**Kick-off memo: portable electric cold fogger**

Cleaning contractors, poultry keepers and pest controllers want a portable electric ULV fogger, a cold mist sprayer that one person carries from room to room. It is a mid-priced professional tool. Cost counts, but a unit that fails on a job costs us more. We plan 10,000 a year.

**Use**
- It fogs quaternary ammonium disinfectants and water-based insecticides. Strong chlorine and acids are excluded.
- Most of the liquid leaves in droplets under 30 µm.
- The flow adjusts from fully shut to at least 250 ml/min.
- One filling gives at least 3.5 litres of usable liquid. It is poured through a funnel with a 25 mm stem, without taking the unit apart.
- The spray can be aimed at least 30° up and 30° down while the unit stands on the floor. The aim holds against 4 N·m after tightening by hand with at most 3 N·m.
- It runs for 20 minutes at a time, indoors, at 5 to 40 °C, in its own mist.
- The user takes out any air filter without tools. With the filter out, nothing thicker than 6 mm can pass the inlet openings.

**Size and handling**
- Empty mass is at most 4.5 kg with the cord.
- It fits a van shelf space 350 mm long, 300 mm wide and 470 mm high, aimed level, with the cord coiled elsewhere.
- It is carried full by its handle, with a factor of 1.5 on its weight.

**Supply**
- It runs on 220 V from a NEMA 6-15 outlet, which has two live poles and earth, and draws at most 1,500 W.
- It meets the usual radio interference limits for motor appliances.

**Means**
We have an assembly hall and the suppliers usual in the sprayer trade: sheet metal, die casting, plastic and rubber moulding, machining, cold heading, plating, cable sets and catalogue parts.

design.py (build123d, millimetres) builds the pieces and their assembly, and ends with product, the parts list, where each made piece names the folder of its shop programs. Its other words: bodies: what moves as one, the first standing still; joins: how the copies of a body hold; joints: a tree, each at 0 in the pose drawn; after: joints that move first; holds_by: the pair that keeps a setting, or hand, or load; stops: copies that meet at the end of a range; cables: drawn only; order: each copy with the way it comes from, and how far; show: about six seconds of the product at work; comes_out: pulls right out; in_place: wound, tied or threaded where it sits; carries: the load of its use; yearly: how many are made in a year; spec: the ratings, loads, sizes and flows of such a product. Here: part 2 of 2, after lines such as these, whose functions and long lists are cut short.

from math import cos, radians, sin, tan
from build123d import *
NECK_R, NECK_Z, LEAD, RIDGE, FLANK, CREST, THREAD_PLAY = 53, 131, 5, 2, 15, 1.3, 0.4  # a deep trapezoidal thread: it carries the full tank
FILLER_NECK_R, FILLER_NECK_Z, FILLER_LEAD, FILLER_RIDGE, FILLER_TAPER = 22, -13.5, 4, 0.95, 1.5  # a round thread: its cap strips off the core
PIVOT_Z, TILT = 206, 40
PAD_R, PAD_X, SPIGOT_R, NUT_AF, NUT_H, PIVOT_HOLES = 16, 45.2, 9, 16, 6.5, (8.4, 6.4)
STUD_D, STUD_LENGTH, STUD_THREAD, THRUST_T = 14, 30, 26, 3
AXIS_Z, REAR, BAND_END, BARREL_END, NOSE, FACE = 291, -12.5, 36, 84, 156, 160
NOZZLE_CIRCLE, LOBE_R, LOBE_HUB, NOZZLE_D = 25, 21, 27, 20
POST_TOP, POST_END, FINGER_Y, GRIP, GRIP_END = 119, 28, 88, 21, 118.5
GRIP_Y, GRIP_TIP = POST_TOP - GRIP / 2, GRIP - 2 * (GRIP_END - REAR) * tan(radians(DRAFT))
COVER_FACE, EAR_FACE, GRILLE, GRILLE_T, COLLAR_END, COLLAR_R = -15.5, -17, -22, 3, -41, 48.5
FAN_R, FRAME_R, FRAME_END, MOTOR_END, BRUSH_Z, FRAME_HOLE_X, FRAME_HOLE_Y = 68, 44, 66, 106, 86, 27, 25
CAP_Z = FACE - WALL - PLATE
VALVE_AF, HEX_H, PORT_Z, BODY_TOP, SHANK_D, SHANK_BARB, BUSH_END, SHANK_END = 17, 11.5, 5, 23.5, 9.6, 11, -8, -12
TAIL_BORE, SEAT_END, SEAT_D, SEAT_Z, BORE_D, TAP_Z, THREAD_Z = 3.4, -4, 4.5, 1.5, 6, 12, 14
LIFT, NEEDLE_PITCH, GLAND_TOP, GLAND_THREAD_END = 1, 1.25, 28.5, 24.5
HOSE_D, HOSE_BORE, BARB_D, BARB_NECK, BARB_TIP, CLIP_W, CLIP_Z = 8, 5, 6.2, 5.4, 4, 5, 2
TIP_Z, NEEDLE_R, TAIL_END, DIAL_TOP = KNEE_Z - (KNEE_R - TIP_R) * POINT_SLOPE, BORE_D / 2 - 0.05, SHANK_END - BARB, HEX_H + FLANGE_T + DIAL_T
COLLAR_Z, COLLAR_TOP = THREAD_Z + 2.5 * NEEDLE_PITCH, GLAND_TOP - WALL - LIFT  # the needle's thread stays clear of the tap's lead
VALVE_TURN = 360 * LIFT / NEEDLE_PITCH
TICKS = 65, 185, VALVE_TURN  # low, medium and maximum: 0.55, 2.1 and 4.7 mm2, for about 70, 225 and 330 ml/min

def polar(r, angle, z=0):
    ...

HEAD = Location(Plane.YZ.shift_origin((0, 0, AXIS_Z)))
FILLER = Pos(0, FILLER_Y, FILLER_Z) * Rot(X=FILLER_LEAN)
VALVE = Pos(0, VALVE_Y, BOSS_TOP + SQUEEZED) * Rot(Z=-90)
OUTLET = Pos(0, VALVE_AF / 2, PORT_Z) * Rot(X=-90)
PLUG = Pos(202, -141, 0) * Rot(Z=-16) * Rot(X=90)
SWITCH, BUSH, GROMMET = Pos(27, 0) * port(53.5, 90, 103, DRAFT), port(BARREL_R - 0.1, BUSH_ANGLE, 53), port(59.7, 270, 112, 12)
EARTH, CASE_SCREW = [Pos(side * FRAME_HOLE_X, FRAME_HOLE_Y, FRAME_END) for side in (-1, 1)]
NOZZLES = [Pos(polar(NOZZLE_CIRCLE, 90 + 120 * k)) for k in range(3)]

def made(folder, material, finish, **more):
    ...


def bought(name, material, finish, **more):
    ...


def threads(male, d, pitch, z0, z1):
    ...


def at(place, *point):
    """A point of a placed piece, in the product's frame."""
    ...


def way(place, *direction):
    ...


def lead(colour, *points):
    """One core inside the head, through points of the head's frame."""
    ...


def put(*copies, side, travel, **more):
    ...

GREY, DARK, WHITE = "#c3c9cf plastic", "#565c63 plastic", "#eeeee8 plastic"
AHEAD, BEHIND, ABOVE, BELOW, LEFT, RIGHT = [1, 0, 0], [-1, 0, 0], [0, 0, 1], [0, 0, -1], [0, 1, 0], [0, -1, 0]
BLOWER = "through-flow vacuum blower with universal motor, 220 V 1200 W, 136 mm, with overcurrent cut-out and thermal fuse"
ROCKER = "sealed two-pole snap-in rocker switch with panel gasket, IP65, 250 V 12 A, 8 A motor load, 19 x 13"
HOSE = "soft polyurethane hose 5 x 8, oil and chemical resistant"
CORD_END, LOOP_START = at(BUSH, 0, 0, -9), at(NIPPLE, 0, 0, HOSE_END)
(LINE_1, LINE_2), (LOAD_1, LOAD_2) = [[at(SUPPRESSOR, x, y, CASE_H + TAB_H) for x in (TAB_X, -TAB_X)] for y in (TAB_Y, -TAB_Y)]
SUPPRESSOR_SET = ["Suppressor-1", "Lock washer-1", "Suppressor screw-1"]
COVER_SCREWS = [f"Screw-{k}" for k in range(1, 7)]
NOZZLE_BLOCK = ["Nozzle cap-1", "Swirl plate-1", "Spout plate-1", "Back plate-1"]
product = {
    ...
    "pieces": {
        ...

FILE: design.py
        "Filler cap": made("filler_cap", "PP", DARK),
        "Filler gasket": made("filler_gasket", "rubber NBR", "black rubber"),
        "Yoke cap": made("yoke_cap", "PP", GREY),
        "Housing": made("housing", "PP V0", GREY),
        "Rear cover": made("rear_cover", "PP V0", GREY),
        "Filter pad": made("filter_pad", "foam", "#8d9094 rubber"),  # matt open-cell foam
        "Hand stop": made("hand_stop", "PP", GREY),

        "Blower gasket": made("blower_gasket", "rubber EPDM", "black rubber"),
        "Spacer": made("spacer", "foam", "black rubber"),
        "Nozzle cap": made("nozzle_cap", "acetal (POM)", WHITE),
        "Swirl plate": made("swirl_plate", "acetal (POM)", WHITE),
        "Spout plate": made("spout_plate", "acetal (POM)", WHITE),
        "Back plate": made("back_plate", "acetal (POM)", WHITE),
        "Friction washer": made("friction_washer", "rubber NBR", "black rubber"),
        "Wing stud": made("wing_stud", "cold-heading steel C10C", "zinc steel", threads=[threads(True, 8, 1.25, -1.5, -STUD_THREAD)]),
        "Wing": made("wing", "PA6-GF30", DARK),
        "Valve body": made("valve_body", "brass C360", "brass", threads=[
            threads(True, 14, 1, HEX_H + 2, BODY_TOP), threads(False, 8, NEEDLE_PITCH, THREAD_Z, BODY_TOP),
            {"male": False, "d": 5, "pitch": 0.8, "from": [0, BORE_D / 2, PORT_Z], "to": [0, VALVE_AF / 2, PORT_Z]}]),
        "Needle": made("needle", "stainless steel 303", "stainless steel", threads=[threads(True, 8, NEEDLE_PITCH, COLLAR_Z, COLLAR_TOP)]),
        "Gland nut": made("gland_nut", "brass C360", "brass", threads=[threads(False, 14, 1, DIAL_TOP, GLAND_THREAD_END)]),
        "Valve sleeve": made("valve_sleeve", "acetal (POM)", WHITE),
        "Dial": made("dial", "ABS", WHITE),
        "Knob": made("knob", "ABS", DARK),
        "Blower": bought(BLOWER, "steel", "zinc steel", grams=1300,
                         threads=[{"male": False, "d": 4, "pitch": 0.7, "from": at(hole, 0, 0, -8), "to": at(hole)} for hole in (EARTH, CASE_SCREW)]),
        "Blower rotor": bought(BLOWER, "steel", "aluminium", grams=550),
        "Switch": bought(ROCKER, "PA6 V0", "black plastic", grams=4),
        "Switch rocker": bought(ROCKER, "PA6 V0", "black plastic", grams=1),
        "Cord bush": bought("snap-in strain relief cord grip for 7 mm cord, double-D hole 13 x 11.6", "PA6", "black plastic"),
        "Plug": bought("mains plug NEMA 6-15P, moulded on a 3 x 1 mm2 cord", "PVC", "black plastic", grams=40),
        "Grommet": bought("grommet 7.5 x 11", "rubber EPDM", "black rubber"),
        "Neck O-ring": bought("ORING 88x4", "rubber NBR", "black rubber"),
        "Stem O-ring": bought("ORING 3.5x1.5", "rubber FKM", "black rubber"),
        "Screw": {"bought": "TAPPING 4.2x13", "finish": "stainless steel"},
        "Pivot screw": {"bought": "ISO7380 M6x25", "finish": "stainless steel"},  # set to a light drag and locked with thread adhesive
        "Lock nut": bought("square profile-slot nut M8, 16 x 16 x 6.5", "stainless steel 304", "stainless steel", threads=[threads(False, 8, 1.25, 0, NUT_H)]),
        "Pivot nut": bought("square profile-slot nut M6, 16 x 16 x 6.5", "stainless steel 304", "stainless steel", threads=[threads(False, 6, 1, 0, NUT_H)]),
        "Thrust washer": bought("wide washer DIN 440, 9 x 28 x 3", "stainless steel 304", "stainless steel"),
        "Valve bush": bought("push-in tank grommet 9 x 14", "rubber NBR", "black rubber"),
        "Hose clip": bought("one-ear hose clip for 8 mm hose", "stainless steel 304", "stainless steel"),
        "Nipple": bought("hose nipple M5 for 5 mm hose, with thread sealant", "brass", "brass", threads=[threads(True, 5, 0.8, 0, -4.5)]),
        "Feed hose": bought(HOSE, "TPU", "clear", tube=HOSE_D),
        "Feed hose end": bought(HOSE, "TPU", "clear", tube=HOSE_D),  # the same hose, at the valve's end of its loop
        "Pickup hose": bought(HOSE, "TPU", "clear", tube=HOSE_D),
        "Strainer": bought("suction strainer with stainless screen, 5 mm barb", "PP", DARK),
        "Earth terminal": bought("ring terminal M4", "copper", "tin"),
        "Earth washer": bought("toothed lock washer M4, DIN 6798", "spring steel", "zinc steel"),
        "Earth screw": {"bought": "ISO7045 M4x8"},
        "Suppressor": bought("interference suppressor, 250 V 10 A: X2 capacitor 0.22 uF across the line and two 6 uH chokes", "steel", "tin", grams=30),
        "Suppressor screw": {"bought": "ISO7045 M4x8"},
        "Lock washer": bought("toothed lock washer M4, DIN 6798", "spring steel", "zinc steel"),
    },
    "bodies": {
        "tank": ["Tank-1"],  # with the valve body and the yoke cap, which unscrews only for service
        "head": ["Housing-1", "Rear cover-1", "Hand stop-1", "Blower-1", "Blower gasket-1", "Blower gasket-2", "Spacer-1", *NOZZLE_BLOCK, *COVER_SCREWS,
                 "Screw-7", "Screw-8", "Switch-1", "Cord bush-1", "Grommet-1", "Friction washer-1", "Friction washer-2", "Lock nut-1", "Pivot nut-1",
                 "Pivot screw-1", "Feed hose-1", "Hose clip-1", "Hose clip-5", "Earth terminal-1", "Earth washer-1", "Earth screw-1", *SUPPRESSOR_SET],
        "wing": ["Wing-1", "Wing stud-1"],
        "needle": ["Needle-1", "Stem O-ring-1", "Knob-1"],
        "filler": ["Filler cap-1", "Filler gasket-1"],
        "filter": ["Filter pad-1"],
        "rocker": ["Switch rocker-1"],
        "rotor": ["Blower rotor-1"],
    },
    "joins": [  # the welds are ultrasonic shear welds
        ["Swirl plate-1", "Nozzle cap-1", "weld"], ["Spout plate-1", "Swirl plate-1", "weld"], ["Back plate-1", "Spout plate-1", "weld"],
        ["Wing-1", "Wing stud-1", "overmould"], ["Knob-1", "Needle-1", "press"], ["Switch-1", "Housing-1", "snap"], ["Cord bush-1", "Housing-1", "snap"],
        ["Pickup hose-1", "Valve body-1", "press"], ["Strainer-1", "Pickup hose-1", "press"], ["Feed hose-1", "Back plate-1", "press"],
        ["Valve bush-1", "Tank-1", "snap"], ["Valve body-1", "Valve bush-1", "press"], ["Feed hose end-1", "Nipple-1", "press"],
        ["Hose clip-1", "Feed hose-1", "crimp"], ["Hose clip-2", "Pickup hose-1", "crimp"], ["Hose clip-3", "Pickup hose-1", "crimp"],
        ["Hose clip-4", "Feed hose end-1", "crimp"],
        ["Hose clip-5", "Feed hose-1", "crimp"],  # behind the grommet, where it takes any pull on the loop
    ],
    "joints": [
        {"name": "tilt", "type": "hinge", "on": "tank", "moves": "head", "at": [0, 0, PIVOT_Z], "axis": RIGHT, "range": [-TILT, TILT],
         "after": {"lock": 180}, "holds_by": ["Friction washer-1", "Yoke cap-1"]},
        {"name": "lock", "type": "screw", "on": "head", "moves": "wing", "at": [0, 0, PIVOT_Z], "axis": LEFT, "pitch": 1.25, "range": [0, 3200], "comes_out": True},
        {"name": "valve", "type": "screw", "on": "tank", "moves": "needle", "at": at(VALVE), "axis": ABOVE, "pitch": NEEDLE_PITCH, "range": [0, VALVE_TURN],
         "holds_by": ["Stem O-ring-1", "Valve body-1"]},
        {"name": "fill", "type": "screw", "on": "tank", "moves": "filler", "at": at(FILLER), "axis": way(FILLER, 0, 0, 1), "pitch": FILLER_LEAD,
         "range": [0, 1200], "comes_out": True},
        {"name": "filter", "type": "slide", "on": "head", "moves": "filter", "at": at(HEAD, 0, 0, GRILLE), "axis": BEHIND, "range": [0, 200], "comes_out": True},
        {"name": "switch", "type": "hinge", "on": "head", "moves": "rocker", "at": at(HEAD * SWITCH), "axis": way(HEAD * SWITCH, 0, 1, 0), "range": [-20, 0],
         "holds_by": ["Switch rocker-1", "Switch-1"]},
        {"name": "blower", "type": "hinge", "on": "head", "moves": "rotor", "at": at(HEAD), "axis": AHEAD},
    ],
    "stops": [*[{"joint": "tilt", "at": angle, "between": ["Housing-1", "Yoke cap-1"]} for angle in (-TILT, TILT)],
              {"joint": "valve", "at": 0, "between": ["Needle-1", "Valve body-1"]}, {"joint": "valve", "at": VALVE_TURN, "between": ["Needle-1", "Gland nut-1"]}],

    "cables": [
        {"d": HOSE_D + 2, "finish": DARK, "through": [  # the feed hose's loop from the valve to the head, 300 long for the full tilt, in a spiral guard
            ["tank", LOOP_START, AHEAD], ["tank", [135, 105, 100]], ["tank", [170, 75, 120]],
            ["head", at(HEAD * GROMMET, 0, 0, 6), way(HEAD * GROMMET, 0, 0, -1)]]},
        {"d": 7, "finish": "black rubber", "through": [  # three-core mains cord, gripped by the bush
            ["tank", at(PLUG, 0, 9, -35), way(PLUG, 0, 0, -1)], ["tank", [196, -88, 52]], ["tank", [140, -100, 142]],
            ["head", at(HEAD * BUSH, 0, 0, 6), way(HEAD * BUSH, 0, 0, -1)], ["head", at(HEAD, *CORD_END), way(HEAD * BUSH, 0, 0, -1)]]},
        # The switch breaks both poles. Its four cores are long enough to be plugged on outside its cut-out.
        lead("brown", CORD_END, polar(56, 175, 68), polar(52, 135, 84), polar(42, 110, 116), polar(34, 75, 122), at(SWITCH, -3.5, 3.5, -17)),
        lead("blue", CORD_END, polar(52, 180, 70), polar(47, 138, 86), polar(36, 112, 114), polar(36, 60, 126), at(SWITCH, -3.5, -3.5, -17)),
        lead("black", at(SWITCH, 3.5, -3.5, -17), (32, 23, 105), (28, 17, 118), (16, 23, 120), (11, 31, 108), LINE_1),
        lead("white", at(SWITCH, 3.5, 3.5, -17), (21, 26, 105), (14, 14, 116), (0, 12, 121), (-8, 24, 113), LINE_2),
        # The capacitor lies behind the switch, so the windings discharge it; one choke leads to each brush holder's tab.
        lead("black", LOAD_1, (15, 22, 101), (36, 10, 104), polar(52, 4, 96), (45, 0, BRUSH_Z)),
        lead("white", LOAD_2, (-15, 22, 101), (-36, 10, 104), polar(52, 176, 96), (-45, 0, BRUSH_Z)),
        # The earth core lies in a slack loop: if the cord slips in its bush, it is the last to pull tight.
        lead("green", CORD_END, polar(55, 165, 44), polar(51, 123, 42), polar(58, 122, 50), polar(53, 145, 67), at(EARTH, -13, 0, 2)),
    ],
    "order": [
        {"group": "nozzles", "steps": [{"put": ["Nozzle cap-1"]}, *[put(copy, side=BEHIND, travel=25) for copy in NOZZLE_BLOCK[1:]]]},
        {"group": "blower", "steps": [  # the cord, still free in its hole, is drawn out of the housing's rear for its earth terminal
            {"put": ["Blower-1", "Blower rotor-1"]},
            *[put(copy, side=AHEAD, travel=50) for copy in (*SUPPRESSOR_SET, "Earth washer-1", "Earth terminal-1", "Earth screw-1")],
            put("Blower gasket-1", side=AHEAD, travel=100), put("Blower gasket-2", side=BEHIND, travel=20)]},
        {"group": "head", "steps": [
            {"put": ["Housing-1"]}, put("@nozzles", side=BEHIND, travel=180), put("Screw-8", side=AHEAD, travel=20),
            put("Grommet-1", side=way(HEAD * GROMMET, 0, 0, 1), travel=15),
            # The hose is clipped to the block before that goes in, and is then threaded out through the grommet
            *[{"put": [copy], "in_place": "threaded"} for copy in ("Feed hose-1", "Hose clip-1", "Hose clip-5")],
            put("@blower", side=BEHIND, travel=130),  # the cord is drawn back as it goes in
            put("Switch-1", "Switch rocker-1", side=way(HEAD * SWITCH, 0, 0, 1), travel=25), put("Cord bush-1", side=way(HEAD * BUSH, 0, 0, 1), travel=20),
            put("Lock nut-1", "Pivot nut-1", side=BEHIND, travel=25), put("Spacer-1", side=BEHIND, travel=20), put("Rear cover-1", side=BEHIND, travel=20),
            put(*COVER_SCREWS, side=BEHIND, travel=20), put("Filter pad-1", side=BEHIND, travel=30), put("Hand stop-1", side=AHEAD, travel=20),
            put("Screw-7", side=AHEAD, travel=20), put("Friction washer-1", side=LEFT, travel=10), put("Friction washer-2", side=RIGHT, travel=10)]},
        {"group": "needle", "steps": [{"put": ["Needle-1"]}, put("Stem O-ring-1", side=BELOW, travel=15)]},
        {"group": "pickup", "steps": [
            {"put": ["Pickup hose-1"]}, put("Hose clip-2", side=ABOVE, travel=10), put("Hose clip-3", side=BELOW, travel=10),
            put("Strainer-1", side=BELOW, travel=15)]},
        {"group": "valve", "steps": [
            {"put": ["Valve body-1"]}, put("Nipple-1", side=AHEAD, travel=10), put("@needle", side=ABOVE, travel=30),
            *[put(copy, side=ABOVE, travel=50) for copy in ("Valve sleeve-1", "Dial-1", "Gland nut-1", "Knob-1")],
            put("Valve bush-1", side=BELOW, travel=30), put("@pickup", side=BELOW, travel=15)]},
        {"group": "lid", "steps": [{"put": ["Yoke cap-1"]}, put("Neck O-ring-1", side=BELOW, travel=30)]},
        {"group": "cap", "steps": [{"put": ["Filler cap-1"]}, put("Filler gasket-1", side=way(FILLER, 0, 0, -1), travel=25)]},
        {"group": "wing screw", "steps": [  # the wing is moulded over the stud, not pushed on
            {"put": ["Wing stud-1"]}, put("Wing-1", side=LEFT, travel=40), put("Thrust washer-1", side=RIGHT, travel=30)]},
        {"put": ["Tank-1"]},
        put("@valve", side=ABOVE, travel=110),  # all from outside, strainer first
        put("@lid", side=ABOVE, travel=25, lead=LEAD, at=[0, 0, 0]),
        put("@head", side=ABOVE, travel=40),
        put("Pivot screw-1", side=RIGHT, travel=30),
        put("@wing screw", side=LEFT, travel=30),
        put("Feed hose end-1", side=AHEAD, travel=15), put("Hose clip-4", side=AHEAD, travel=30),
        put("@cap", side=way(FILLER, 0, 0, 1), travel=20, lead=FILLER_LEAD, at=at(FILLER)),
        put("Plug-1", side=ABOVE, travel=30),  # comes moulded on the cord, which goes in with its bush
    ],
    "show": [
        {"move": {"filter": 200, "fill": 1200}, "seconds": 1}, {"move": {"filter": 0, "fill": 0}, "seconds": 1},
        {"move": {"lock": 180}, "seconds": 0.5}, {"move": {"tilt": 25}, "seconds": 1}, {"move": {"lock": 0}, "seconds": 0.5},
        {"move": {"switch": -20}, "seconds": 0.3}, {"move": {"blower": 3600, "valve": TICKS[1]}, "seconds": 2, "steady": True},
    ],
    "carries": [{"on": ["Tank-1"], "newtons": 40}],  # four litres of liquid
    "spec": {
        "volts": 220, "watts": 1200, "grams": 3900,
        "loads": [{"on": "Housing-1", "newtons": 80, "way": ABOVE, "at": at(HEAD, 0, GRIP_Y, (POST_END + GRIP_END) / 2)}, {"joint": "lock", "newton_metres": 3}],
        # 26 l/s of air at 18 kPa gives about 7 kPa of suction at the spouts; through the 4.7 mm2 seat and the line, it lifts about 330 ml/min.
        # The liquid's way is listed in two stretches, before and after the hose's loop
        "flows": [
            {"of": "air", "bar": 0.18, "in": at(HEAD, 0, 0, COLLAR_END + 2), "out": at(HEAD, 0, NOZZLE_CIRCLE, FACE - 1), "bore": 2},
            {"of": "water", "bar": 0.07, "in": at(VALVE, 0, 0, TAIL_END + 3), "out": at(VALVE * OUTLET, 0, 0, -3),
             "open": {"valve": VALVE_TURN}, "shut": {"valve": 0}},
            *[{"of": "water", "bar": 0.07, "in": at(HEAD * GROMMET, 0, 0, -3), "out": at(HEAD * nozzle, 0, 0, CAP_Z)} for nozzle in NOZZLES],
        ],
    },
}
